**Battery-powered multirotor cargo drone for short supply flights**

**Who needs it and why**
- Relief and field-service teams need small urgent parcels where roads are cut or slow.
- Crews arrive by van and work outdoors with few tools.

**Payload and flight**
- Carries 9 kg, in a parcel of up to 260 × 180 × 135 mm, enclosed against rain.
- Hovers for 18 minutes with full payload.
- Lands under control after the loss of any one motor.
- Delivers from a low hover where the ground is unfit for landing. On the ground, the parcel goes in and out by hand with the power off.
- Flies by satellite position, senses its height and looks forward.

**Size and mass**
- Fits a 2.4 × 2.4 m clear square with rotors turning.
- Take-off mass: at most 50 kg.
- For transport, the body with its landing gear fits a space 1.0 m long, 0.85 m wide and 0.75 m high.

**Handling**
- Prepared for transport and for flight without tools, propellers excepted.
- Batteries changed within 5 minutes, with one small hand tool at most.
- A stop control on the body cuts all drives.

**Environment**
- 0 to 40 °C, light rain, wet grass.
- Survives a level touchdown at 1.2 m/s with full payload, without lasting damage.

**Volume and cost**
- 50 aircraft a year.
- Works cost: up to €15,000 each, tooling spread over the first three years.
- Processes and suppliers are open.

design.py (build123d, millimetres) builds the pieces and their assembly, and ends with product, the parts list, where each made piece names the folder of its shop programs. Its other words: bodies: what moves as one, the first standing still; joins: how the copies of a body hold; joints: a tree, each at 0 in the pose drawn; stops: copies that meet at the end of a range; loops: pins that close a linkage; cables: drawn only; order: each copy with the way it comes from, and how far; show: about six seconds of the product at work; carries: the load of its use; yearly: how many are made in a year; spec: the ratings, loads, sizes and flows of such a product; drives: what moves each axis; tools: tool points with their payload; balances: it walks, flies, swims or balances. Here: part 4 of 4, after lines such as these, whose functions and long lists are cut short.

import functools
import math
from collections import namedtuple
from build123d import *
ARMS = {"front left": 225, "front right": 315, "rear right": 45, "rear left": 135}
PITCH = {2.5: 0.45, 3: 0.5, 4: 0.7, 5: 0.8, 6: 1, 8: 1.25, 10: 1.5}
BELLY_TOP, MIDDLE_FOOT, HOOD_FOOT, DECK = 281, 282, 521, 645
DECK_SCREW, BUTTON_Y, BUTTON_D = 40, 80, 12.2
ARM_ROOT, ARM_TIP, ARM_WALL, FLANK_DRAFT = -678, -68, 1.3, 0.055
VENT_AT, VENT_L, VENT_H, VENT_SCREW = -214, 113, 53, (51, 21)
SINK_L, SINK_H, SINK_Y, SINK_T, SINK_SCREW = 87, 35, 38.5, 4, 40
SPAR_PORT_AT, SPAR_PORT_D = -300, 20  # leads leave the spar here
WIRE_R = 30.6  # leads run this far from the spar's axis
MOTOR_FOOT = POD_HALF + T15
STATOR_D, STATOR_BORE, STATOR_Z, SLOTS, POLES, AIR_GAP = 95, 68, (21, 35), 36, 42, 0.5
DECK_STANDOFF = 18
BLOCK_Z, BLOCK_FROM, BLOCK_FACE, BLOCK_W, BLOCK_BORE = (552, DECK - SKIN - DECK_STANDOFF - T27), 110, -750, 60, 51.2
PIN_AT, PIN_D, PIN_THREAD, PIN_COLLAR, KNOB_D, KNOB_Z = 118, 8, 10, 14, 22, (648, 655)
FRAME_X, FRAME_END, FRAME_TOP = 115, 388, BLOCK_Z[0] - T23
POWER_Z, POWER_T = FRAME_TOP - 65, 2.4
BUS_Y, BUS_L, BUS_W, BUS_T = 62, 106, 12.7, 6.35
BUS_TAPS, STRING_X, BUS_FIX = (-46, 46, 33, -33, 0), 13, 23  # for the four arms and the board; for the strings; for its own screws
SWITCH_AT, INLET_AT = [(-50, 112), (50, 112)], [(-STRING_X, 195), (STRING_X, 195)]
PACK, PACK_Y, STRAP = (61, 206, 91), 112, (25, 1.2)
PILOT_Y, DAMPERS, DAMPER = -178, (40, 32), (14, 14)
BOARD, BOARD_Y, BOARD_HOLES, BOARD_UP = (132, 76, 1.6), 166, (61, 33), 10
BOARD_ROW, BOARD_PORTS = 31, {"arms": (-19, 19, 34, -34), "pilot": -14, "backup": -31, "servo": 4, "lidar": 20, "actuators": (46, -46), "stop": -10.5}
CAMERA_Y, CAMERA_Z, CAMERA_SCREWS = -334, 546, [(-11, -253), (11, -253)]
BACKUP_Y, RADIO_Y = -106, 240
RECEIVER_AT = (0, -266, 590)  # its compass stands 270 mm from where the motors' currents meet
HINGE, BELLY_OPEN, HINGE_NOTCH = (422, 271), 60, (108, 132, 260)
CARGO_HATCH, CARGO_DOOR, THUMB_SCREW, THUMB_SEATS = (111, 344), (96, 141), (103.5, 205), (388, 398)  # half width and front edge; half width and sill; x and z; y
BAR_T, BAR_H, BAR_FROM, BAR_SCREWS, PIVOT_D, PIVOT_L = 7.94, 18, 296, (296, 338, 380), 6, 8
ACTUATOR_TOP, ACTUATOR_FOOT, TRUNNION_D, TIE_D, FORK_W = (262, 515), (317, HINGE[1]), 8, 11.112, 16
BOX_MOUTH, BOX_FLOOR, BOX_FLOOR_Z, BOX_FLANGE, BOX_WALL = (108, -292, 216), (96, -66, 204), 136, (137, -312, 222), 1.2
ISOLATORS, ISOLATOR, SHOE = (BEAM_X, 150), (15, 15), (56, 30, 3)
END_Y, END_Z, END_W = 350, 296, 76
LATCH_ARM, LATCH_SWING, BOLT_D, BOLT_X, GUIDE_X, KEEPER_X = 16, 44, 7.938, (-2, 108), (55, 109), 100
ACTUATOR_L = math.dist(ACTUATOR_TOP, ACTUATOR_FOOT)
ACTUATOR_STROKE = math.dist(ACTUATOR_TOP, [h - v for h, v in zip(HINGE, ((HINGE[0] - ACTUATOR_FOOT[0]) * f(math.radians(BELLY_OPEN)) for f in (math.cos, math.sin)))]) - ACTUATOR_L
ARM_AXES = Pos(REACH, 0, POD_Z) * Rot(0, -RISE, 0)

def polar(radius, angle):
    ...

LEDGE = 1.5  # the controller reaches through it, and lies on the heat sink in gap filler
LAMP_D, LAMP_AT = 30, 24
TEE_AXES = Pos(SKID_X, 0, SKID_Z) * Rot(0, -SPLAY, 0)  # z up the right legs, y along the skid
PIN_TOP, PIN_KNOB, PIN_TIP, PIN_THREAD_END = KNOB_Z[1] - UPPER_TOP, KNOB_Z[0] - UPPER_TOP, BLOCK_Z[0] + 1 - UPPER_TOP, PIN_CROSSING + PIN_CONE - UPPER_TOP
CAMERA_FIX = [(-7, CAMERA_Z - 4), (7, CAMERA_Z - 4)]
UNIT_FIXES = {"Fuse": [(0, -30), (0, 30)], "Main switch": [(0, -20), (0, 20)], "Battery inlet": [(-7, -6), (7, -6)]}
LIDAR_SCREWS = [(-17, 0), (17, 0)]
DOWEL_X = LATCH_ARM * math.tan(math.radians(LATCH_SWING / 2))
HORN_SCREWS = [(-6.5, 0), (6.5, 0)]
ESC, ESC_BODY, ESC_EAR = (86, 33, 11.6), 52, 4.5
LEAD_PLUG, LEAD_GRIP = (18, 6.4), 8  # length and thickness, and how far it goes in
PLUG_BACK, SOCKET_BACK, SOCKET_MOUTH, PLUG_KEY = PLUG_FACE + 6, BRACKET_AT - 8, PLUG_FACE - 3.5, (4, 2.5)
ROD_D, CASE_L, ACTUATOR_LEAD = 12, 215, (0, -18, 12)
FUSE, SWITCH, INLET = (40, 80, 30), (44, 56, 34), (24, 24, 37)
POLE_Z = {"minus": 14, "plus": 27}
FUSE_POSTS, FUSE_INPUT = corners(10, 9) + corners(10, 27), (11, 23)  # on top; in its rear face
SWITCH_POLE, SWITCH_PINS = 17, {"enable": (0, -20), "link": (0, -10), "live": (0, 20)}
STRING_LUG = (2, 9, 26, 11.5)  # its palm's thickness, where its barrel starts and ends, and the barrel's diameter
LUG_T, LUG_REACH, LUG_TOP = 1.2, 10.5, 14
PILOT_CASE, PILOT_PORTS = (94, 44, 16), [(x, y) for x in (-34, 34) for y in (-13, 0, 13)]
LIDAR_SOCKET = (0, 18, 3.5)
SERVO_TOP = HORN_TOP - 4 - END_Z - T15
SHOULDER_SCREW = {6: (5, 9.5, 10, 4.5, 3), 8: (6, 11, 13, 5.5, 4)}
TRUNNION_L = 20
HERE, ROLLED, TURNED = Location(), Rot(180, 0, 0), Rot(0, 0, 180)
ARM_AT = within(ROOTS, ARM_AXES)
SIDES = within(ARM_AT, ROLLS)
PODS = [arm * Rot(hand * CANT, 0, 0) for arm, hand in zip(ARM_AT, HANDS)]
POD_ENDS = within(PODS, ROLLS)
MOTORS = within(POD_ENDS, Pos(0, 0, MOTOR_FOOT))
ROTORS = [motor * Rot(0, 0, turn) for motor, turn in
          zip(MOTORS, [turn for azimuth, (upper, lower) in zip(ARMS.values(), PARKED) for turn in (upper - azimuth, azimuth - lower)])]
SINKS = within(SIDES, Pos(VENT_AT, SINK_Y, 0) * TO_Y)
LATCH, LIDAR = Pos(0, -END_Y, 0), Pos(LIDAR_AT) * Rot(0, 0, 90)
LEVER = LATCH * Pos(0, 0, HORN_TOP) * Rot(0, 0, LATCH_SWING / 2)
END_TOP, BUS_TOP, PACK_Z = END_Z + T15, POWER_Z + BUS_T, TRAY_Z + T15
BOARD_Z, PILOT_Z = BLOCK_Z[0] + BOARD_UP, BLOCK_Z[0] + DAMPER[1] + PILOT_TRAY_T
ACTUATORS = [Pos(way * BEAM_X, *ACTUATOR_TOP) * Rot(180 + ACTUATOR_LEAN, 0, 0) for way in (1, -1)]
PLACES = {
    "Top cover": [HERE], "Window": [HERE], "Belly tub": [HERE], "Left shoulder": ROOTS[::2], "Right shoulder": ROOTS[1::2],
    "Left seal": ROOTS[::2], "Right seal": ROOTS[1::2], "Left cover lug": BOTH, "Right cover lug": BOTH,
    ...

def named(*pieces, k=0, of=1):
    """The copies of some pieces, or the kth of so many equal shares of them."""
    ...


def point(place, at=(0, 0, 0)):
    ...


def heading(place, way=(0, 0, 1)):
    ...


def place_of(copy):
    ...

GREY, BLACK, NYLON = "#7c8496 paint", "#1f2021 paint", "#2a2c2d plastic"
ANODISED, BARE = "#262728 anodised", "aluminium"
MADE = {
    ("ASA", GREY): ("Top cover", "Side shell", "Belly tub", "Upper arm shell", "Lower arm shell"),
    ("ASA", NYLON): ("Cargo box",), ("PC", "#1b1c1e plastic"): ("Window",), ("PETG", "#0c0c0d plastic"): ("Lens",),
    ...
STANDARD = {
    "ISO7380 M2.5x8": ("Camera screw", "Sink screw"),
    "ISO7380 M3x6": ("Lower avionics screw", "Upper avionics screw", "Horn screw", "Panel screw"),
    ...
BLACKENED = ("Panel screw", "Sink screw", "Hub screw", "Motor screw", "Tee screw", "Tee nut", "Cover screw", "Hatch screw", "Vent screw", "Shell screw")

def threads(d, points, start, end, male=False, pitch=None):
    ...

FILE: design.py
def unit(name, grams, finish="black plastic", material=None, threads=()):
    return {"bought": name, "grams": grams, "finish": finish, **({"material": material} if material else {}), **({"threads": list(threads)} if threads else {})}


AXIS = [(0, 0)]
MOTOR_NAME = "frameless outrunner motor 9514, 36 slots, 42 poles, N42SH magnets, 100 rpm/V, 44.4 V, 30 A, 70 A peak"
SERVO_NAME = "waterproof standard servo, 5.3 V 2.5 A, 3 N m, with horn"
ACTUATOR_NAME = "linear actuator 12 V 1 A, 200 mm stroke, 300 N, 5 mm/s, self-locking, with servo input and fork end"
UNITS = {
    "Stator": unit(MOTOR_NAME, 290, "copper"), "Magnet ring": unit(MOTOR_NAME, 50, "nickel"),
    "Speed controller": unit("sensorless speed controller 12S 80 A with CAN", 75, threads=threads(2.5, [(-SINK_SCREW, 0), (SINK_SCREW, 0)], -LEDGE, -ESC_EAR)),
    "Feed plug": unit("keyed plug, 2 x 80 A and CAN", 4, "yellow plastic"), "Phase plug": unit("keyed plug, 3 x 80 A", 4, "yellow plastic"),
    "Gap pad": unit("thermal gap pad 2 mm, 5 W/m K, self-adhesive", 3, "grey rubber", "rubber"),
    "Arm plug": unit("keyed blind-mate plug, 3 x 150 A and 4 signals", 22, "yellow plastic"),
    "Arm socket": unit("keyed blind-mate socket, 3 x 150 A and 4 signals", 30, "yellow plastic"),
    "Lamp": unit("LED position lamp 12 V 1 W", 8, "white plastic"),
    "Battery": unit("lithium polymer pack 6S 22 Ah 22.2 V 25C, with protection and thermistor", 2490, "#30343a plastic"),
    "Backup battery": unit("backup supply: lithium polymer pack 2S 2 Ah with protection, thermistor, 12 V charger, power-hold switch and 5.3 V regulator", 105, "#30343a plastic"),
    "Strap": unit("hook and loop strap 25 mm with an adhesive patch", 14, "black fabric", "fabric") | {"flexible": True},
    "Plunger": unit("indexing plunger M6 with rest position, 4 mm pin", 12, "stainless steel", threads=threads(6, AXIS, 0, -5, True)),
    "Fuse": unit("fuse block 70 V 600 A, two inputs, eight 80 A fuses", 110, threads=threads(3, UNIT_FIXES["Fuse"], 0, 6)),
    "Main switch": unit("solid-state contactor 60 V 300 A, with precharge, overcurrent trip and fused live tap", 110, threads=threads(3, UNIT_FIXES["Main switch"], 0, 6)),
    "Battery inlet": unit("anti-spark socket, 2 poles, 300 A", 40, "yellow plastic", threads=threads(3, UNIT_FIXES["Battery inlet"], 0, 6)),
    "Battery plug": unit("anti-spark plug, 2 poles, 300 A", 32, "yellow plastic"),
    "Cable lug": unit("crimp lug 10 mm2, M5", 4, "tin", "copper"), "String lug": unit("crimp lug 25 mm2, M6", 9, "tin", "copper"),
    "Flight controller": unit("flight controller with three inertial units, 5.3 V 3 W", 75), "Satellite receiver": unit("RTK satellite receiver with compass, 5 V 1 W", 50),
    "Radio": unit("900 MHz telemetry radio with aerial, 5 V 2 W", 30),
    "Camera": unit("camera 5 V 1.5 W", 20, threads=threads(2.5, [(x, z - CAMERA_Z) for x, z in CAMERA_FIX], 0, 6)),
    "Lidar": unit("lidar range finder 100 m, IP67, 5 V 1 W", 30, threads=threads(3, LIDAR_SCREWS, 0, 6)),
    "Stop button": unit("latching stop button, 12 mm, 60 V 1 A", 8, threads=threads(12, AXIS, 0, -10, True, 1)),
    "Button nut": unit("panel nut M12x1", 2, "nickel", "brass C360", threads(12, AXIS, 0, 3, pitch=1)),
    "Latch servo": unit(SERVO_NAME, 66), "Servo horn": unit(SERVO_NAME, 4, BARE, threads=threads(3, HORN_SCREWS, 0, -4)),
    "Belly actuator": unit(ACTUATOR_NAME, 100), "Actuator rod": unit(ACTUATOR_NAME, 45, BARE),
    "Thumb screw": unit("knurled thumb screw DIN 653 M4 x 16, with locking patch", 7, "blackened steel", "mild steel S235", threads(4, AXIS, 0, -16, True)),
    "Sleeve": unit("round spacer 8 x 5.3 x 30", 6.7, "stainless steel", "stainless steel 304"), "Buffer": unit("rubber block 40 x 22 x 25, Shore A80", 26, "black rubber", "rubber"),
    "Spar grommet": unit("grommet for a 20 mm hole in 1 mm sheet", 0.4, "black rubber", "rubber"),
    "Rotor spacer": unit("shim ring DIN 988, 12 x 18 x 2", 2.2, "steel", "spring steel"),
    "Blade bush": unit("plain compression limiter for M4, 6 x 4.4", 0.5, "stainless steel", "stainless steel 304"),
    **{f"{end} blade": unit(f"carbon-fibre laminate blade for a 762 mm propeller, {way}, pressed to drawing, with a glass ply on its root", 77, NYLON)
       for end, way in (("Upper", "anticlockwise"), ("Lower", "clockwise"))},
    "Lead grommet": unit("oblong grommet for a 20 x 7 slot in 1.5 sheet", 0.2, "black rubber", "rubber"),
    "Filter": unit("filter foam mat 5 mm", 3, "black foam", "foam"),
    **dict.fromkeys(("Left seal", "Right seal"), unit("closed-cell foam tape 6 x 1.5, self-adhesive", 0.5, "black foam", "foam")), "Skid cap": unit("tube end cap 25.4 mm", 4, "black rubber", "rubber"),
    **{name: unit(f"hexagon spacer M{d} x {high:g}, tapped through", grams, BARE, "aluminium 6061-T6", threads(d, AXIS, 0, high))
       for name, d, high, grams in (("Deck standoff", 3, DECK_STANDOFF, 1), ("Board standoff", 3, BOARD_UP, 0.6), ("Power standoff", 4, FRAME_TOP - POWER_Z, 6))},
    "Damper": unit("hollow silicone damper 14 x 14, M3 both ends, Shore A30, 0.4 N/mm", 2, "black rubber", "rubber",
                   threads(3, AXIS, 0, 4.5) + threads(3, AXIS, DAMPER[1], DAMPER[1] - 4.5)),
    "Isolator": unit("rubber mount 15 x 15, M4 both ends, Shore A50", 6, "black rubber", "rubber",
                     threads(4, AXIS, 0, 0.47 * ISOLATOR[1]) + threads(4, AXIS, ISOLATOR[1], 0.53 * ISOLATOR[1])),
    **{name: unit(f"shoulder screw ISO 7379, {d} x {length}, 12.9", grams, "blackened steel", "alloy steel 42CrMo4",
                  threads(SHOULDER_SCREW[d][0], AXIS, -length, -length - SHOULDER_SCREW[d][1], True))
       for name, d, length, grams in (("Hinge pivot", PIVOT_D, PIVOT_L, 5.5), ("Fork pin", PIVOT_D, FORK_W, 7.3), ("Trunnion", TRUNNION_D, TRUNNION_L, 15.5))},
}
PIECES = {name: {"folder": name.lower().replace(" ", "_"), "material": material, "finish": finish} for (material, finish), names in MADE.items() for name in names}
PIECES |= {name: {"bought": part, **({"finish": "blackened steel"} if name in BLACKENED else {})} for part, names in STANDARD.items() for name in names}
PIECES |= UNITS
PIECES["Lock pin"]["threads"] = threads(PIN_THREAD, AXIS, -3, PIN_THREAD_END + 1, True)
PIECES["Root block"]["threads"] = threads(PIN_THREAD, [(PIN_AT, 0)], BLOCK_Z[1], BLOCK_Z[1] - 12)

# ---------------------------------------------------------------- bodies and joints
ARM_NAMES = [f"{name} arm" for name in ARMS]
THUMB_NAMES = ["left thumb screw", "right thumb screw"]
ROTOR_NAMES = [f"{name} {end} rotor" for name in ARMS for end in ("upper", "lower")]
RIBS, ARM_SHELLS = ("Root rib", "Mid rib", "Inner vent rib", "Outer vent rib"), ("Upper arm shell", "Lower arm shell")
IN_ARM = ("Spar", "Spar doubler", "Spar collar", "Spar grommet", "Root plug", "Root dowel", "Plug carrier", "Arm plug", *RIBS, *ARM_SHELLS, "Arm hatch", "Hatch screw",
          "Vent frame", "Heat sink", "Speed controller", "Feed plug", "Phase plug", "Gap pad", "Sink screw", "Vent screw", "Pod shell", "Lens", "Lamp",
          "Pod core", "Core dowel", "Core screw", "Motor plate", "Lead grommet", "Motor base", "Stator", "Motor screw", "Bearing outer ring")
IN_ROTOR = ("Motor shaft", "Bearing inner ring", "Bearing sleeve", "Rotor spacer", "Motor bell", "Flux ring", "Magnet ring", "Shaft washer", "Shaft nut",
            "Prop hub", "Blade bush", "Hub clamp", "Hub screw")
BLADES = [named(("Upper blade", "Lower blade")[k % 2], k=k // 2, of=4) for k in range(8)]
BODIES = {"fuselage": named("Lower plate"),
          **{name: named(*IN_ARM, k=k, of=4) for k, name in enumerate(ARM_NAMES)},
          **{name: named(*IN_ROTOR, k=k, of=8) + BLADES[k] for k, name in enumerate(ROTOR_NAMES)},
          **{f"{name} pin": named("Lock pin", "Pin seal", k=k, of=4) for k, name in enumerate(ARMS)},
          "lever": named("Servo horn", "Latch lever", "Horn screw"),
          **{f"{side} bolt": named("Latch bolt", "Dowel", k=k, of=2) for k, side in enumerate(("right", "left"))},
          "belly": named("Belly tub", "Belly ring", "Keeper", "Keeper rivet", "Belly beam", "Beam rivet", "Hinge bar", "Ring screw", "Hinge pivot",
                         "Isolator", "Cargo box", "Box shoe", "Lower isolator screw", "Upper isolator screw", "Tub shoe", "Shoe screw", "Hatch frame", "Hatch insert"),
          "cargo hatch": named("Cargo hatch"), **{name: named("Thumb screw", k=k, of=2) for k, name in enumerate(THUMB_NAMES)},
          **{f"{side} actuator": named("Belly actuator", k=k, of=2) for k, side in enumerate(("right", "left"))},
          **{f"{side} rod": named("Actuator rod", "Fork pin", "Fork nut", k=k, of=2) for k, side in enumerate(("right", "left"))}}


def joint(name, kind, on, moves, place, way=(0, 0, 1), **more):
    return {"name": name, "type": kind, "on": on, "moves": moves, "at": point(place), "axis": heading(place, way), **more}


UP, DOWN, OUT, IN = (0, 0, 1), (0, 0, -1), (1, 0, 0), (-1, 0, 0)
PIN_TURNS, ARM_PULL, THUMB_TURNS, HATCH_PULL = 42, 200, 60, 100
JOINTS = [
    *[joint(name, "hinge", ARM_NAMES[k // 2], name, MOTORS[k]) for k, name in enumerate(ROTOR_NAMES)],
    *[joint(f"{name} pin", "screw", "fuselage", f"{name} pin", PLACES["Lock pin"][k], range=[0, 360 * PIN_TURNS], pitch=PITCH[PIN_THREAD], comes_out=True)
      for k, name in enumerate(ARMS)],
    *[joint(f"{name} arm", "slide", "fuselage", f"{name} arm", ARM_AT[k] * Pos(BLOCK_FACE, 0, 0), (1, 0, 0), range=[0, ARM_PULL], comes_out=True,
            after={f"{name} pin": 360 * PIN_TURNS}, holds_by=named("Lock pin", "Root plug", k=k, of=4)) for k, name in enumerate(ARMS)],
    joint("latch", "hinge", "fuselage", "lever", LEVER, (0, 0, -1), range=[0, LATCH_SWING]),
    *[joint(f"{side} bolt", "slide", "fuselage", f"{side} bolt", place * Pos(GUIDE_X[0], 0, 0), (-1, 0, 0), range=[0, 2 * DOWEL_X])
      for side, place in zip(("right", "left"), PLACES["Latch bolt"])],
    joint("belly", "hinge", "fuselage", "belly", Pos(0, *HINGE), (1, 0, 0), range=[0, BELLY_OPEN], after={"latch": LATCH_SWING},
          holds_by=["Latch bolt-1", "Keeper-1"]),  # it opens fully in the air; on the ground the controller stops it at 8 degrees
    *[joint(name, "screw", "belly", name, place, range=[0, 360 * THUMB_TURNS], pitch=PITCH[4], comes_out=True) for name, place in zip(THUMB_NAMES, PLACES["Thumb screw"])],
    joint("cargo hatch", "slide", "belly", "cargo hatch", Pos(0, THUMB_SEATS[0], THUMB_SCREW[1]), (0, 1, 0), range=[0, HATCH_PULL], comes_out=True,
          after=dict.fromkeys(THUMB_NAMES, 360 * THUMB_TURNS), holds_by=["Thumb screw-1", "Cargo hatch-1"]),
    *[joint(f"{side} trunnion", "hinge", "fuselage", f"{side} actuator", place, OUT, range=[-1, 6], after={"latch": LATCH_SWING})
      for side, place in zip(("right", "left"), ACTUATORS)],
    *[joint(f"{side} rod", "slide", f"{side} actuator", f"{side} rod", place * Pos(0, 0, CASE_L), range=[0, ACTUATOR_STROKE], after={"latch": LATCH_SWING})
      for side, place in zip(("right", "left"), ACTUATORS)],
]
STOPS = [*[{"joint": f"{name} arm", "at": 0, "between": named("Spar collar", "Root block", k=k, of=4)} for k, name in enumerate(ARMS)],
         *[{"joint": f"{name} pin", "at": 0, "between": named("Lock pin", "Root plug", k=k, of=4)} for k, name in enumerate(ARMS)],
         {"joint": "cargo hatch", "at": 0, "between": ["Cargo hatch-1", "Hatch frame-1"]},
         {"joint": "belly", "at": 0, "between": ["Keeper-1", "Latch guide-1"]}]
LOOPS = [*[{"between": ["lever", f"{side} bolt"], "type": "slot", "at": point(place, (0, 0, 13)), "axis": [0, 0, 1], "along": heading(LEVER, (0, 1, 0))}
           for side, place in zip(("right", "left"), PLACES["Dowel"])],
         *[{"between": [f"{side} rod", "belly"], "at": point(place, (0, 0, ACTUATOR_L)), "axis": [1, 0, 0]} for side, place in zip(("right", "left"), ACTUATORS)]]


def joined(first, second, how):
    """Pairs the copies of two pieces in order; several of one may go with one of the other."""
    a, b = named(first), named(second)
    count = max(len(a), len(b))
    return [[a[i * len(a) // count], b[i * len(b) // count], how] for i in range(count)]


IN_CROSS_TUBE = [(0, 3), (1, 2)]  # the legs and buffers of the front one and the rear one
GLUED = [("Window", "Top cover"), ("Left cover lug", "Top cover"), ("Right cover lug", "Top cover"), ("Left seal", "Left shoulder"), ("Right seal", "Right shoulder"),
         ("Filter", "Louvre panel"), ("Arm socket", "Socket bracket"), ("Tub shoe", "Belly tub"), ("Hatch frame", "Belly tub"), ("Box shoe", "Cargo box"),
         ("Satellite receiver", "Camera bracket"), ("Flight controller", "Pilot tray"), ("Backup battery", "Lower plate"),  # on tape
         ("Radio", "Lower plate"), ("Strap", "Battery tray"),  # on tape
         ("Spar doubler", "Spar"), ("Spar collar", "Spar"), ("Root plug", "Spar"), ("Plug carrier", "Root plug"), ("Arm plug", "Plug carrier"),
         ("Lens", "Spar"), ("Lamp", "Lens"), ("Gap pad", "Speed controller"), *[(rib, "Spar") for rib in RIBS],
         *[(shell, piece) for shell in ARM_SHELLS for piece in (*RIBS, "Pod shell")], ("Stator", "Motor base"), ("Flux ring", "Motor bell"), ("Magnet ring", "Flux ring")]
PRESSED = [("Bearing outer ring", "Motor base"), ("Bearing inner ring", "Motor shaft"), ("Motor shaft", "Motor bell"),
           ("Skid cap", "Skid"), ("Dowel", "Latch bolt"), ("Root dowel", "Root plug"), ("Core dowel", "Pod core"), ("Hatch insert", "Hatch frame"),
           ("Clinch nut", "Side frame"), ("Plunger nut", "Battery tray"),  # clinched: the sheet flows into a groove in the shank
           ("Battery plug", "Battery inlet"), ("Feed plug", "Speed controller"), ("Phase plug", "Speed controller")]  # plugged by hand and held by sprung contacts
JOINS = [*[j for pair in GLUED for j in joined(*pair, "glue")], *[j for pair in PRESSED for j in joined(*pair, "press")],
         *[[bush, BLADES[k // 2][k % 2], "glue"] for k in range(16) for bush in named("Blade bush", k=k, of=16)],
         *[[f"Buffer-{i + 1}", f"Cross tube-{k + 1}", "glue"] for k in range(2) for i in IN_CROSS_TUBE[k]],
         *joined("Pod core", "Spar", "clamp"), *joined("Strap", "Battery", "tie")]

# ---------------------------------------------------------------- order of assembly
def put(pieces, travel=0, way=UP, k=0, of=1):
    """Steps that bring the copies in, each from `way` in its own axes. Without travel, the first piece on the bench."""
    steps = {}
    for copy in named(*pieces.split(", "), k=k, of=of):
        steps.setdefault(tuple(heading(place_of(copy), way)), []).append(copy)
    return [{"put": names, **({"from": list(way), "travel": travel} if travel else {})} for way, names in steps.items()]


def group(name, steps, way, travel):
    return [{"group": name, "steps": steps}, {"put": [f"@{name}"], "from": list(way), "travel": travel}]


def motor_steps(k):
    mine, axis = functools.partial(put, k=k, of=8), heading(MOTORS[k])
    rings = lambda end, travel: put("Bearing outer ring, Bearing inner ring", travel, UP, 2 * k + end, 16)
    shaft = [*mine("Motor shaft"), *rings(0, 68), *mine("Bearing sleeve", 62)]
    # The lower bearing goes on the shaft by its inner ring and into the base by its outer one; a flat drift presses both rings of the upper one at once.
    stator = [*mine("Motor base"), *mine("Stator", 35), *group(f"shaft {k + 1}", shaft, heading(MOTORS[k], DOWN), 70), *rings(1, 32)]
    bell = [*mine("Motor bell"), *mine("Flux ring", 35, DOWN), *mine("Magnet ring", 35, DOWN)]
    plate = [*mine("Motor plate"), *mine("Lead grommet", 6)]
    return [*group(f"plate {k + 1}", plate, axis, 10), *group(f"stator {k + 1}", stator, axis, 10), *mine("Motor screw", 60), *mine("Rotor spacer", 25),
            *group(f"bell {k + 1}", bell, axis, 65), *mine("Shaft washer", 15), *mine("Shaft nut", 13)]


def blade_steps(k):
    return group(f"blade {k + 1}", [{"put": [BLADES[k // 2][k % 2]]}, *put("Blade bush", 8, k=k, of=16)], heading(ROTORS[k // 2]), 15)


def vent_steps(k):
    mine = functools.partial(put, k=k, of=8)
    steps = [*mine("Vent frame"), *mine("Speed controller", 10, DOWN), *mine("Heat sink", 12), *mine("Sink screw", 15),
             *mine("Gap pad", 5), *mine("Feed plug, Phase plug", LEAD_GRIP + 2)]
    return [*group(f"vent {k + 1}", steps, heading(SINKS[k]), 25), *mine("Vent screw", 15)]


def core_steps(k):
    return group(f"core {k + 1}", [*put("Pod core", k=k, of=8), *put("Core dowel", 10, DOWN, k, 8)], heading(POD_ENDS[k]), 60)


def arm_steps(k):
    mine = functools.partial(put, k=k, of=4)
    steps = [*mine("Spar"), *mine("Spar doubler", 130, IN), *mine("Spar collar", 110, IN), *mine("Root plug", 30, IN), *mine("Root dowel", 10),
             *mine("Plug carrier", 25, IN), *mine("Arm plug", 12, DOWN),
             *[step for rib, travel in zip(RIBS, (720, 500, 300, 200)) for step in mine(rib, travel, OUT)],
             *mine("Spar grommet", 8, (0, 1, 0)), *mine("Pod shell", 105, OUT), *core_steps(2 * k), *core_steps(2 * k + 1), *mine("Core screw", 70),
             *group(f"lamp {k + 1}", [*mine("Lens"), *mine("Lamp", 25, DOWN)], heading(PODS[k], OUT), 32),
             *mine("Upper arm shell", 60), *mine("Lower arm shell", 60), *mine("Arm hatch", 12), *mine("Hatch screw", 18),
             *vent_steps(2 * k), *vent_steps(2 * k + 1), *motor_steps(2 * k), *motor_steps(2 * k + 1)]
    return group(f"arm {k + 1}", steps, heading(ARM_AT[k], OUT), ARM_PULL + 20)


def cross_steps(k):
    buffers = [step for i in IN_CROSS_TUBE[k] for step in put("Buffer", 45, OUT, i, 4)]
    return group(f"cross tube {k + 1}", [*put("Cross tube", k=k, of=2), *buffers], DOWN, 60)


def side_steps(k):
    mine = functools.partial(put, k=k, of=2)
    return [*mine("Side frame"), *mine("Clinch nut", 6), *mine("Lower post, Upper post", 10, OUT), *mine("Post screw", 14)]


POWER_STEPS = [*put("Power deck"), *put("Bus bar", 10), *put("Bar screw", 10), *put("Cable lug, String lug", 10), *put("Lug screw, String screw", 22),
               *put("Fuse, Main switch, Battery inlet", 25), *put("Unit screw", 12), *put("Power standoff", 25), *put("Deck screw", 14, k=0, of=2)]
CENTRE_STEPS = [*put("Lower plate"), *put("Socket bracket", 10), *put("Arm socket", 20),
                *group("camera", [*put("Camera bracket"), *put("Camera", 10), *put("Camera screw", 12)], UP, 25), *put("Bracket screw", 14),
                *put("Root block", 60), *put("Lower block screw", 16), *put("Damper, Board standoff", 12), *put("Lower avionics screw", 10),
                *put("Pilot tray, Avionics board", 10), *put("Upper avionics screw", 10), *put("Flight controller", 10),
                *group("power deck", POWER_STEPS, DOWN, 25), *put("Deck screw", 14, k=1, of=2), *put("Radio, Backup battery, Satellite receiver", 25)]
RING_STEPS = [*put("Belly ring"), *put("Keeper", 10), *put("Keeper rivet", 12), *put("Belly beam", 10), *put("Beam rivet", 12),
              *put("Hinge bar", 10, (0, 1, 0)), *put("Ring screw", 32), *put("Isolator", 10), *put("Lower isolator screw", 30)]
BOX_STEPS = [*put("Cargo box"), *put("Box shoe", 35, OUT)]
BELLY_STEPS = [*put("Belly tub"), *group("hatch frame", [*put("Hatch frame"), *put("Hatch insert", 25)], (0, -0.6, 0.8), 30), *put("Tub shoe", 10, IN),
               *group("ring", RING_STEPS, UP, 45), *put("Shoe screw", 14), *group("box", BOX_STEPS, UP, 160), *put("Upper isolator screw", 12)]
TRAY_STEPS = [*put("Battery tray"), *put("Plunger nut", 6), *[step for k in range(4) for step in put("Battery", 40, k=k, of=4)], {"put": named("Strap"), "in_place": "tied"}]
ORDER = [
    *put("Bulkhead", k=0, of=2), *group("right side", side_steps(0), OUT, 60), *put("Bulkhead", 30, IN, 1, 2), *group("left side", side_steps(1), IN, 60),
    *put("Frame rivet", 12), *[step for k in range(2) for step in cross_steps(k)], *put("Tube bolt", 45),
    *put("Leg", 100, OUT), *put("Sleeve", 35), *put("Leg bolt", 50), *put("Leg nut", 16),
    *put("Tee half", 20, OUT, 0, 2), *put("Skid", 30, heading(TEE_AXES, OUT)), *put("Tee half", 20, OUT, 1, 2), *put("Tee screw", 20), *put("Tee nut", 12), *put("Skid cap", 18),
    {"put": named("Battery rail"), "from": [0, 1, 0], "travel": 650}, *put("Rail rivet", 12),
    *put("Latch plate", 40, DOWN), *put("Latch rivet", 12), *put("Latch guide", 25), *put("Guide screw", 14), *put("Latch servo, Servo horn", 50), *put("Servo screw", 12),
    *put("Tail plate", 40, DOWN), *put("Tail rivet", 12),
    *put("Hinge lug", 10, UP, 0, 2), *put("Hinge lug", 10, DOWN, 1, 2), *put("Hinge screw", 20), *put("Hinge nut", 12),
    *put("Lidar bracket", 30, OUT), *put("Lidar bracket screw", 14), *put("Rail yoke", 40, (0, 1, 0)), *put("Yoke screw", 14),
    *group("centre", CENTRE_STEPS, UP, 100), *put("Plate rivet", 12), *put("Flange screw", 16),
    *group("upper plate", [*put("Upper plate"), *put("Deck standoff", 10), *put("Standoff screw", 12)], UP, 20), *put("Upper block screw", 16),
    *group("belly", BELLY_STEPS, DOWN, 190),
    *put("Hinge pivot", 20), *put("Belly actuator, Actuator rod", 25, DOWN),
    *[{"put": [pin], "path": [[way * 50, 0, 0], [0, 130, 0]]} for pin, way in zip(named("Fork pin"), (-1, 1))],
    *put("Fork nut", 12), *put("Tie bar", 60, (0, 1, 0)), *put("Trunnion", 35), *put("Cargo hatch", 80, (0, 1, 0)), *put("Thumb screw", 20),
    *[{"put": [bolt], "path": [[way * 60, 0, 0], [0, 0, 30], [0, -120, 0]]} for bolt, way in zip(named("Latch bolt"), (-1, 1))],
    *put("Dowel", 14), *put("Latch lever", 10), *put("Horn screw", 10),
    *group("batteries", TRAY_STEPS, (0, 1, 0), 680), *put("Plunger", 15), {"put": named("Battery plug"), "path": [[0, 25, 0], [0, 0, -30], [0, 210, 0]]},
    *put("Side shell", 200, OUT), *put("Shell screw", 14), *put("Lidar", 15), *put("Lidar screw", 12),
    *put("Left shoulder, Right shoulder", 170, heading(ARM_AXES, OUT)), *put("Shoulder screw", 14), *put("Left seal, Right seal", 20),
    *group("cover", [*put("Top cover"), *put("Window", 12, (0, -1, 1)), *put("Left cover lug, Right cover lug", 40, DOWN), *put("Stop button", 25), *put("Button nut", 22)], UP, 190),
    *put("Cover screw", 12), *put("Cover lug screw", 14),
    *[step for k, way in enumerate((-1, 1)) for step in (
        {"group": f"panel {k + 1}", "steps": [*put("Louvre panel", k=k, of=2), *put("Filter", 30, DOWN, k, 2)]},
        {"put": [f"@panel {k + 1}"], "path": [[0, 0, 5.6], [0, way * 45, 0]]})], *put("Panel screw", 40),
    *[step for k in range(4) for step in arm_steps(k)],
    *[step for k in range(4) for step in group(f"pin {k + 1}", [*put("Lock pin", k=k, of=4), {"put": named("Pin seal", k=k, of=4), "in_place": "opened"}], UP, 115)],
    *put("Prop hub", 16), *[step for k in range(16) for step in blade_steps(k)], *put("Hub clamp", 10), *put("Hub screw", 35),
]

# ---------------------------------------------------------------- cables
# 44.4 V, 122 A in the loaded hover, 400 A at full thrust and 560 A with all eight motors at their peak: two strings of two packs, each with its own
#   25 mm2 leads, 300 A plug and 300 A main switch. They meet at the fuse block and the minus bar. To each arm: two fused 6 mm2 leads and a 10 mm2 return.
#   Each motor: three 3.5 mm2 phase leads from its own 80 A controller, which has an 80 A fuse, a 6 mm2 pair and CAN. No brake, no encoder.
# The avionics board is fed from a main switch's live tap, ahead of its contact, so that the controller works while the drives are cut.
# 5.3 V, 1.6 A, from the board, and again from the backup battery: flight controller, and through it receiver, radio and camera; lidar.
# 5.3 V, 2.5 A, from a converter and fuse of its own: latch servo.
# 12 V, 2.7 A at most: the two belly actuators, the backup battery's charger, and the four lamps in the CAN cables to the arm sockets.
# The backup battery switches on with the 12 V. The flight controller holds it on while armed; else it goes off when the packs are unplugged.
# The board's lead from the minus bar is fusible link wire. Each grey cable has several cores, with its own return
# The stop button is in the enable lead of both main switches. The lead runs on to the board, where it holds on the latch servo's converter
#   and the belly actuators' 12 V, and so the button cuts all eleven drives. There is no fan: air flows from louvre to louvre.
RED, DARK, SIGNAL = "red rubber", "black rubber", "grey rubber"
STRING_D, RETURN_D, FEED_D, PHASE_D, SIGNAL_D = 9, 6.5, 5, 3.5, 3
FORE, AFT = (0, -1, 0), (0, 1, 0)


def cable(d, finish, *way, body="fuselage", place=HERE):
    """Through points, each with its direction and, if it has one, its own place."""
    return {"d": d, "finish": finish, "through": [[body, point((own or [place])[0], at), heading((own or [place])[0], to)] for at, to, *own in way]}


def arch(d, finish, a, b, high):
    top = ((a[0] + b[0]) / 2, (a[1] + b[1]) / 2, max(a[2], b[2]) + high)
    return cable(d, finish, (a, UP), (top, (b[0] - a[0], b[1] - a[1], 0)), (b, DOWN))


def lug(tap):
    return BUS_TAPS[tap], BUS_Y + (LUG_REACH if tap == 4 else -LUG_REACH), BUS_TOP + LUG_TOP


def switch_pin(k, pin):
    return SWITCH_AT[k][0] + SWITCH_PINS[pin][0], SWITCH_AT[k][1] + SWITCH_PINS[pin][1], POWER_Z + SWITCH[2] + 4


def arm_cables(k):
    found, body, plug = [], ARM_NAMES[k], ESC_BODY / 2 - LEAD_GRIP + LEAD_PLUG[0]
    for side in (2 * k, 2 * k + 1):
        lead = functools.partial(cable, body=body, place=SIDES[side])
        for z, d, finish in ((4.2, FEED_D, RED), (0, SIGNAL_D, SIGNAL), (-4.2, FEED_D, DARK)):
            found.append(lead(d, finish, ((PLUG_BACK, 9, z), OUT), ((SPAR_PORT_AT - 60, 9, z), OUT), ((SPAR_PORT_AT, 24.6, z), (1, 0.6, 0)),
                              ((SPAR_PORT_AT + 26, WIRE_R, z), OUT), ((VENT_AT - plug, WIRE_R, z), OUT)))
        for j in (-1, 0, 1):
            pod, y = POD_ENDS[side], -4.6 * j
            found.append(lead(PHASE_D, DARK, ((VENT_AT + plug, WIRE_R, -y), OUT), ((VENT_AT + 54, WIRE_R, -y), OUT),
                              ((-118, *polar(WIRE_R, 45 + 8.5 * j)), (1, -0.6, 0.6)), ((ARM_TIP - 8, y, 31), OUT, pod), ((-46, y, 31), OUT, pod),
                              ((-30, y, 47), UP, pod), ((-30, y, MOTOR_FOOT), UP, pod), ((-41.2, 1.58 * y, MOTOR_FOOT + STATOR_Z[0] - 3), (-0.5, 0, 1), pod)))
    return found + [cable(2.5, SIGNAL, ((PLUG_BACK, 8.5, 8.6), OUT), ((SPAR_PORT_AT - 60, 6, 9), OUT), ((SPAR_PORT_AT + 60, 0, 0), OUT), ((LAMP_AT, 0, 0), OUT),
                          body=body, place=ARM_AT[k])]


def power_cables():
    found = []
    for k, arm in enumerate(ARM_AT):
        for y in (-9, 9):
            u, v, _ = point(arm, (SOCKET_BACK, y, 3))
            post = math.copysign(FUSE_POSTS[0][0], u), math.copysign(FUSE_POSTS[4 * (abs(v) > abs(u))][1], v), POWER_Z + FUSE[2] + 4
            found.append(cable(FEED_D, RED, ((SOCKET_BACK, y, 3), IN, arm), (post, DOWN)))
        x, y, _ = point(arm, (SOCKET_BACK - 21, 0, 0))
        aft = [((1.3 * x, y + 24, 528), (0.2 * math.copysign(1, x), 1, 0)), ((lug(k)[0], BUS_Y - 32, 527), AFT)] if y < 0 else []
        found.append(cable(RETURN_D, DARK, ((SOCKET_BACK, 0, -6), IN, arm), ((x, y, BLOCK_Z[0]), DOWN), *aft, (lug(k), DOWN)))
    for (x, y), (switch_x, switch_y), side in zip(INLET_AT, SWITCH_AT, (-1, 1)):  # each string of two packs, through its plug to the fuses and the bar
        middle, z, (minus, plus) = side * PACK[0] / 2, PACK_Z + PACK[2] + 6, (POWER_Z + high for high in POLE_Z.values())
        back, front, pole = y + 30, y - INLET[1] / 2, switch_x - side * SWITCH_POLE

        def loop(u, high):
            return ((u, back, z), AFT), (((u + x) / 2, back + math.hypot(x - u, high - z) / 2, (high + z) / 2), (x - u, 0, high - z)), ((x, back, high), FORE)

        found += [cable(STRING_D, DARK, ((middle + 6, 90 - PACK_Y, z), AFT), ((middle + 6, 74 + PACK_Y, z), AFT)),
                  cable(STRING_D, RED, ((middle - 6, 90 - PACK_Y, z), AFT), ((middle - 18, 60 + PACK_Y, z), AFT), *loop(middle - 18, plus)),
                  cable(STRING_D, DARK, ((middle + 6, 90 + PACK_Y, z), AFT), *loop(middle + 6, minus)),
                  cable(STRING_D, RED, ((x, front, plus), FORE), ((pole, switch_y + SWITCH[1] / 2, plus), FORE)),
                  cable(STRING_D, RED, ((pole, switch_y - SWITCH[1] / 2, plus), FORE), ((side * FUSE_INPUT[0], FUSE[1] / 2, POWER_Z + FUSE_INPUT[1]), FORE)),
                  cable(STRING_D, DARK, ((x, front, minus), FORE), ((x, BUS_Y + STRING_LUG[2], BUS_TOP + STRING_LUG[3] / 2 + 0.5), FORE))]
    return found


def signal_cables():
    board, lane, front, rear = BOARD_Z + BOARD[2], 612, BOARD_Y - BOARD_ROW, BOARD_Y + BOARD_ROW
    found = [cable(PHASE_D, SIGNAL, ((SOCKET_BACK, 0, 12), IN, ARM_AT[k]), ((math.copysign(19, x), -8 if k < 2 else 58, 602), AFT),
                   ((x, front - 20, 596), AFT), ((x, front, board), DOWN)) for k, x in enumerate(BOARD_PORTS["arms"])]
    to_board = lambda way: [((way * 2.5, front - 16, 590), AFT), ((way * 2.5, front, board), DOWN)]
    found += [cable(SIGNAL_D, RED, (switch_pin(1, "live"), UP), ((36, 120, 539), (-1, -0.8, 0)), ((12, 102, 566), UP), *to_board(1)),
              cable(SIGNAL_D, DARK, (lug(4), UP), ((-3, 84, 551), (0, 0.4, 1)), *to_board(-1))]
    port = lambda k: (PILOT_PORTS[k][0], PILOT_Y + PILOT_PORTS[k][1], PILOT_Z + PILOT_CASE[2] + 4)
    backup = lambda x: (x, BACKUP_Y, BLOCK_Z[0] + 23)
    _, lidar_y, lidar_z = point(LIDAR, LIDAR_SOCKET)
    leads = [
        [((BOARD_PORTS["pilot"], rear, board), UP), ((-13, rear - 35, lane), FORE), ((-13, -100, lane), FORE), ((-34, PILOT_Y + 35, lane), FORE), (port(2), DOWN)],
        [((BOARD_PORTS["backup"], rear, board), UP), ((-22, rear - 35, lane), FORE), ((-22, BACKUP_Y + 30, lane), FORE), (backup(-22), DOWN)],
        [((-20, RADIO_Y, BLOCK_Z[0] + 17), UP), ((-7, rear, lane), FORE), ((-7, PILOT_Y + 16, lane), FORE), ((-20, PILOT_Y, lane - 4), IN), (port(1), DOWN)],
        [((0, RECEIVER_AT[1] + 28, RECEIVER_AT[2] + 5), AFT), ((-22, PILOT_Y - 28, 606), (-1, 1, 0)), (port(0), DOWN)],
        [((12, CAMERA_Y - 11, CAMERA_Z), OUT), ((36, CAMERA_Y + 20, 562), (0, 1, 0.6)), ((34, PILOT_Y - 35, 606), AFT), (port(3), DOWN)],
        [((BOARD_PORTS["servo"], rear, board), UP), ((6, rear - 35, lane + 5), FORE), ((6, -90, lane + 5), FORE), ((50, -200, 612), FORE), ((52, -285, 530), DOWN),
         ((-24, -END_Y, END_TOP + SERVO_TOP - 1), DOWN)],
        # The lidar's lead is tied down the outside of the right side frame, clear of the battery tray's way.
        [((BOARD_PORTS["lidar"], rear, board), UP), ((36, 226, 598), (0.5, 1, 0)), ((104, 326, 534), (1, 1, -0.8)), ((FRAME_X + 4, lidar_y, 470), DOWN), ((FRAME_X + 4, lidar_y, 400), DOWN),
         ((141, lidar_y, 335), DOWN), ((141, lidar_y, lidar_z + 10), DOWN), ((151, lidar_y, lidar_z), OUT), (point(LIDAR, LIDAR_SOCKET), OUT)],
        [((5, BUTTON_Y, DECK - 15), OUT), ((9, BUTTON_Y, DECK - 15), OUT), ((20, BUTTON_Y, DECK - 26), DOWN), ((13, BUTTON_Y, 590), DOWN), ((26, BUTTON_Y + 2, 548), (1, 0.3, -1)),
         (switch_pin(1, "enable"), DOWN)],
        [(switch_pin(0, "enable"), UP), ((-36, 92, 541), OUT), ((-12, 102, 566), UP), ((BOARD_PORTS["stop"], front - 16, 590), AFT),
         ((BOARD_PORTS["stop"], front, board), DOWN)]]
    for side, x, place in zip(("right", "left"), BOARD_PORTS["actuators"], ACTUATORS):
        way = math.copysign(1, x)
        found.append(cable(SIGNAL_D, SIGNAL, ((x, rear, board), UP), ((way * 54, 226, 590), AFT), ((way * 84, 276, 560), (way, 0.4, -0.6)), ((way * 114, 279, 546), (way, 0, -0.5))))
        found[-1]["through"].append([f"{side} actuator", point(place, ACTUATOR_LEAD), heading(place)])
    arches = [(backup(22), port(5), 18), (switch_pin(1, "link"), switch_pin(0, "link"), 14)]
    return found + [cable(SIGNAL_D, SIGNAL, *way) for way in leads] + [arch(SIGNAL_D, SIGNAL, *way) for way in arches]


# With the payload it hovers at 2,420 rpm and 2.4 N m. At 3,600 rpm and 5.2 N m the rotors lift 2.2 times its weight.
RATED, PEAK, TOP_SPEED, FULL_THRUST = 2.9, 6.7, 3600 * 6, (140, 100)
SPIN = lambda turns: {name: 360 * turns for name in ROTOR_NAMES}

product = {
    "name": "Coaxial eight-rotor cargo drone", "yearly": 50, "balances": True,
    "pieces": PIECES, "bodies": BODIES, "joins": JOINS, "joints": JOINTS, "stops": STOPS, "loops": LOOPS,
    "drives": [*[{"joint": name, "by": named("Stator", "Magnet ring", k=k, of=8), "rated": RATED, "peak": PEAK, "speed": TOP_SPEED} for k, name in enumerate(ROTOR_NAMES)],
               {"joint": "latch", "by": ["Latch servo-1", "Servo horn-1"], "rated": 2, "peak": 3, "speed": 300},
               # Both actuators drive it: 2 x 300 N on a lever of 102 mm when it is shut, and 78 when it is open. One is named
               {"joint": "belly", "by": ["Belly actuator-1", "Actuator rod-1"], "rated": 47, "peak": 61, "speed": 3}],
    "tools": [{"on": "Cargo box-1", "at": [0, sum(BOX_FLOOR[1:]) / 2, BOX_FLOOR_Z + 60], "payload_kg": 9}],
    "cables": power_cables() + signal_cables() + [lead for k in range(4) for lead in arm_cables(k)],
    "order": ORDER,
    "show": [{"move": SPIN(3), "seconds": 2, "steady": True}, {"move": SPIN(4.5) | {"latch": LATCH_SWING}, "seconds": 1, "steady": True},
             {"move": SPIN(8.5) | {"belly": 8}, "seconds": 2.7, "steady": True}, {"move": SPIN(12.5) | {"belly": 0}, "seconds": 2.7, "steady": True},
             {"move": SPIN(13.5) | {"latch": 0}, "seconds": 0.7, "steady": True}],
    "carries": [{"on": ["Cargo box-1"], "newtons": 90}],
    "spec": {"grams": 29000, "volts": 44.4, "watts": 5400, "run_hours": 0.3,
             "loads": [{"on": f"Prop hub-{k + 1}", "newtons": FULL_THRUST[k % 2], "way": heading(PODS[k // 2])} for k in range(8)]},
}
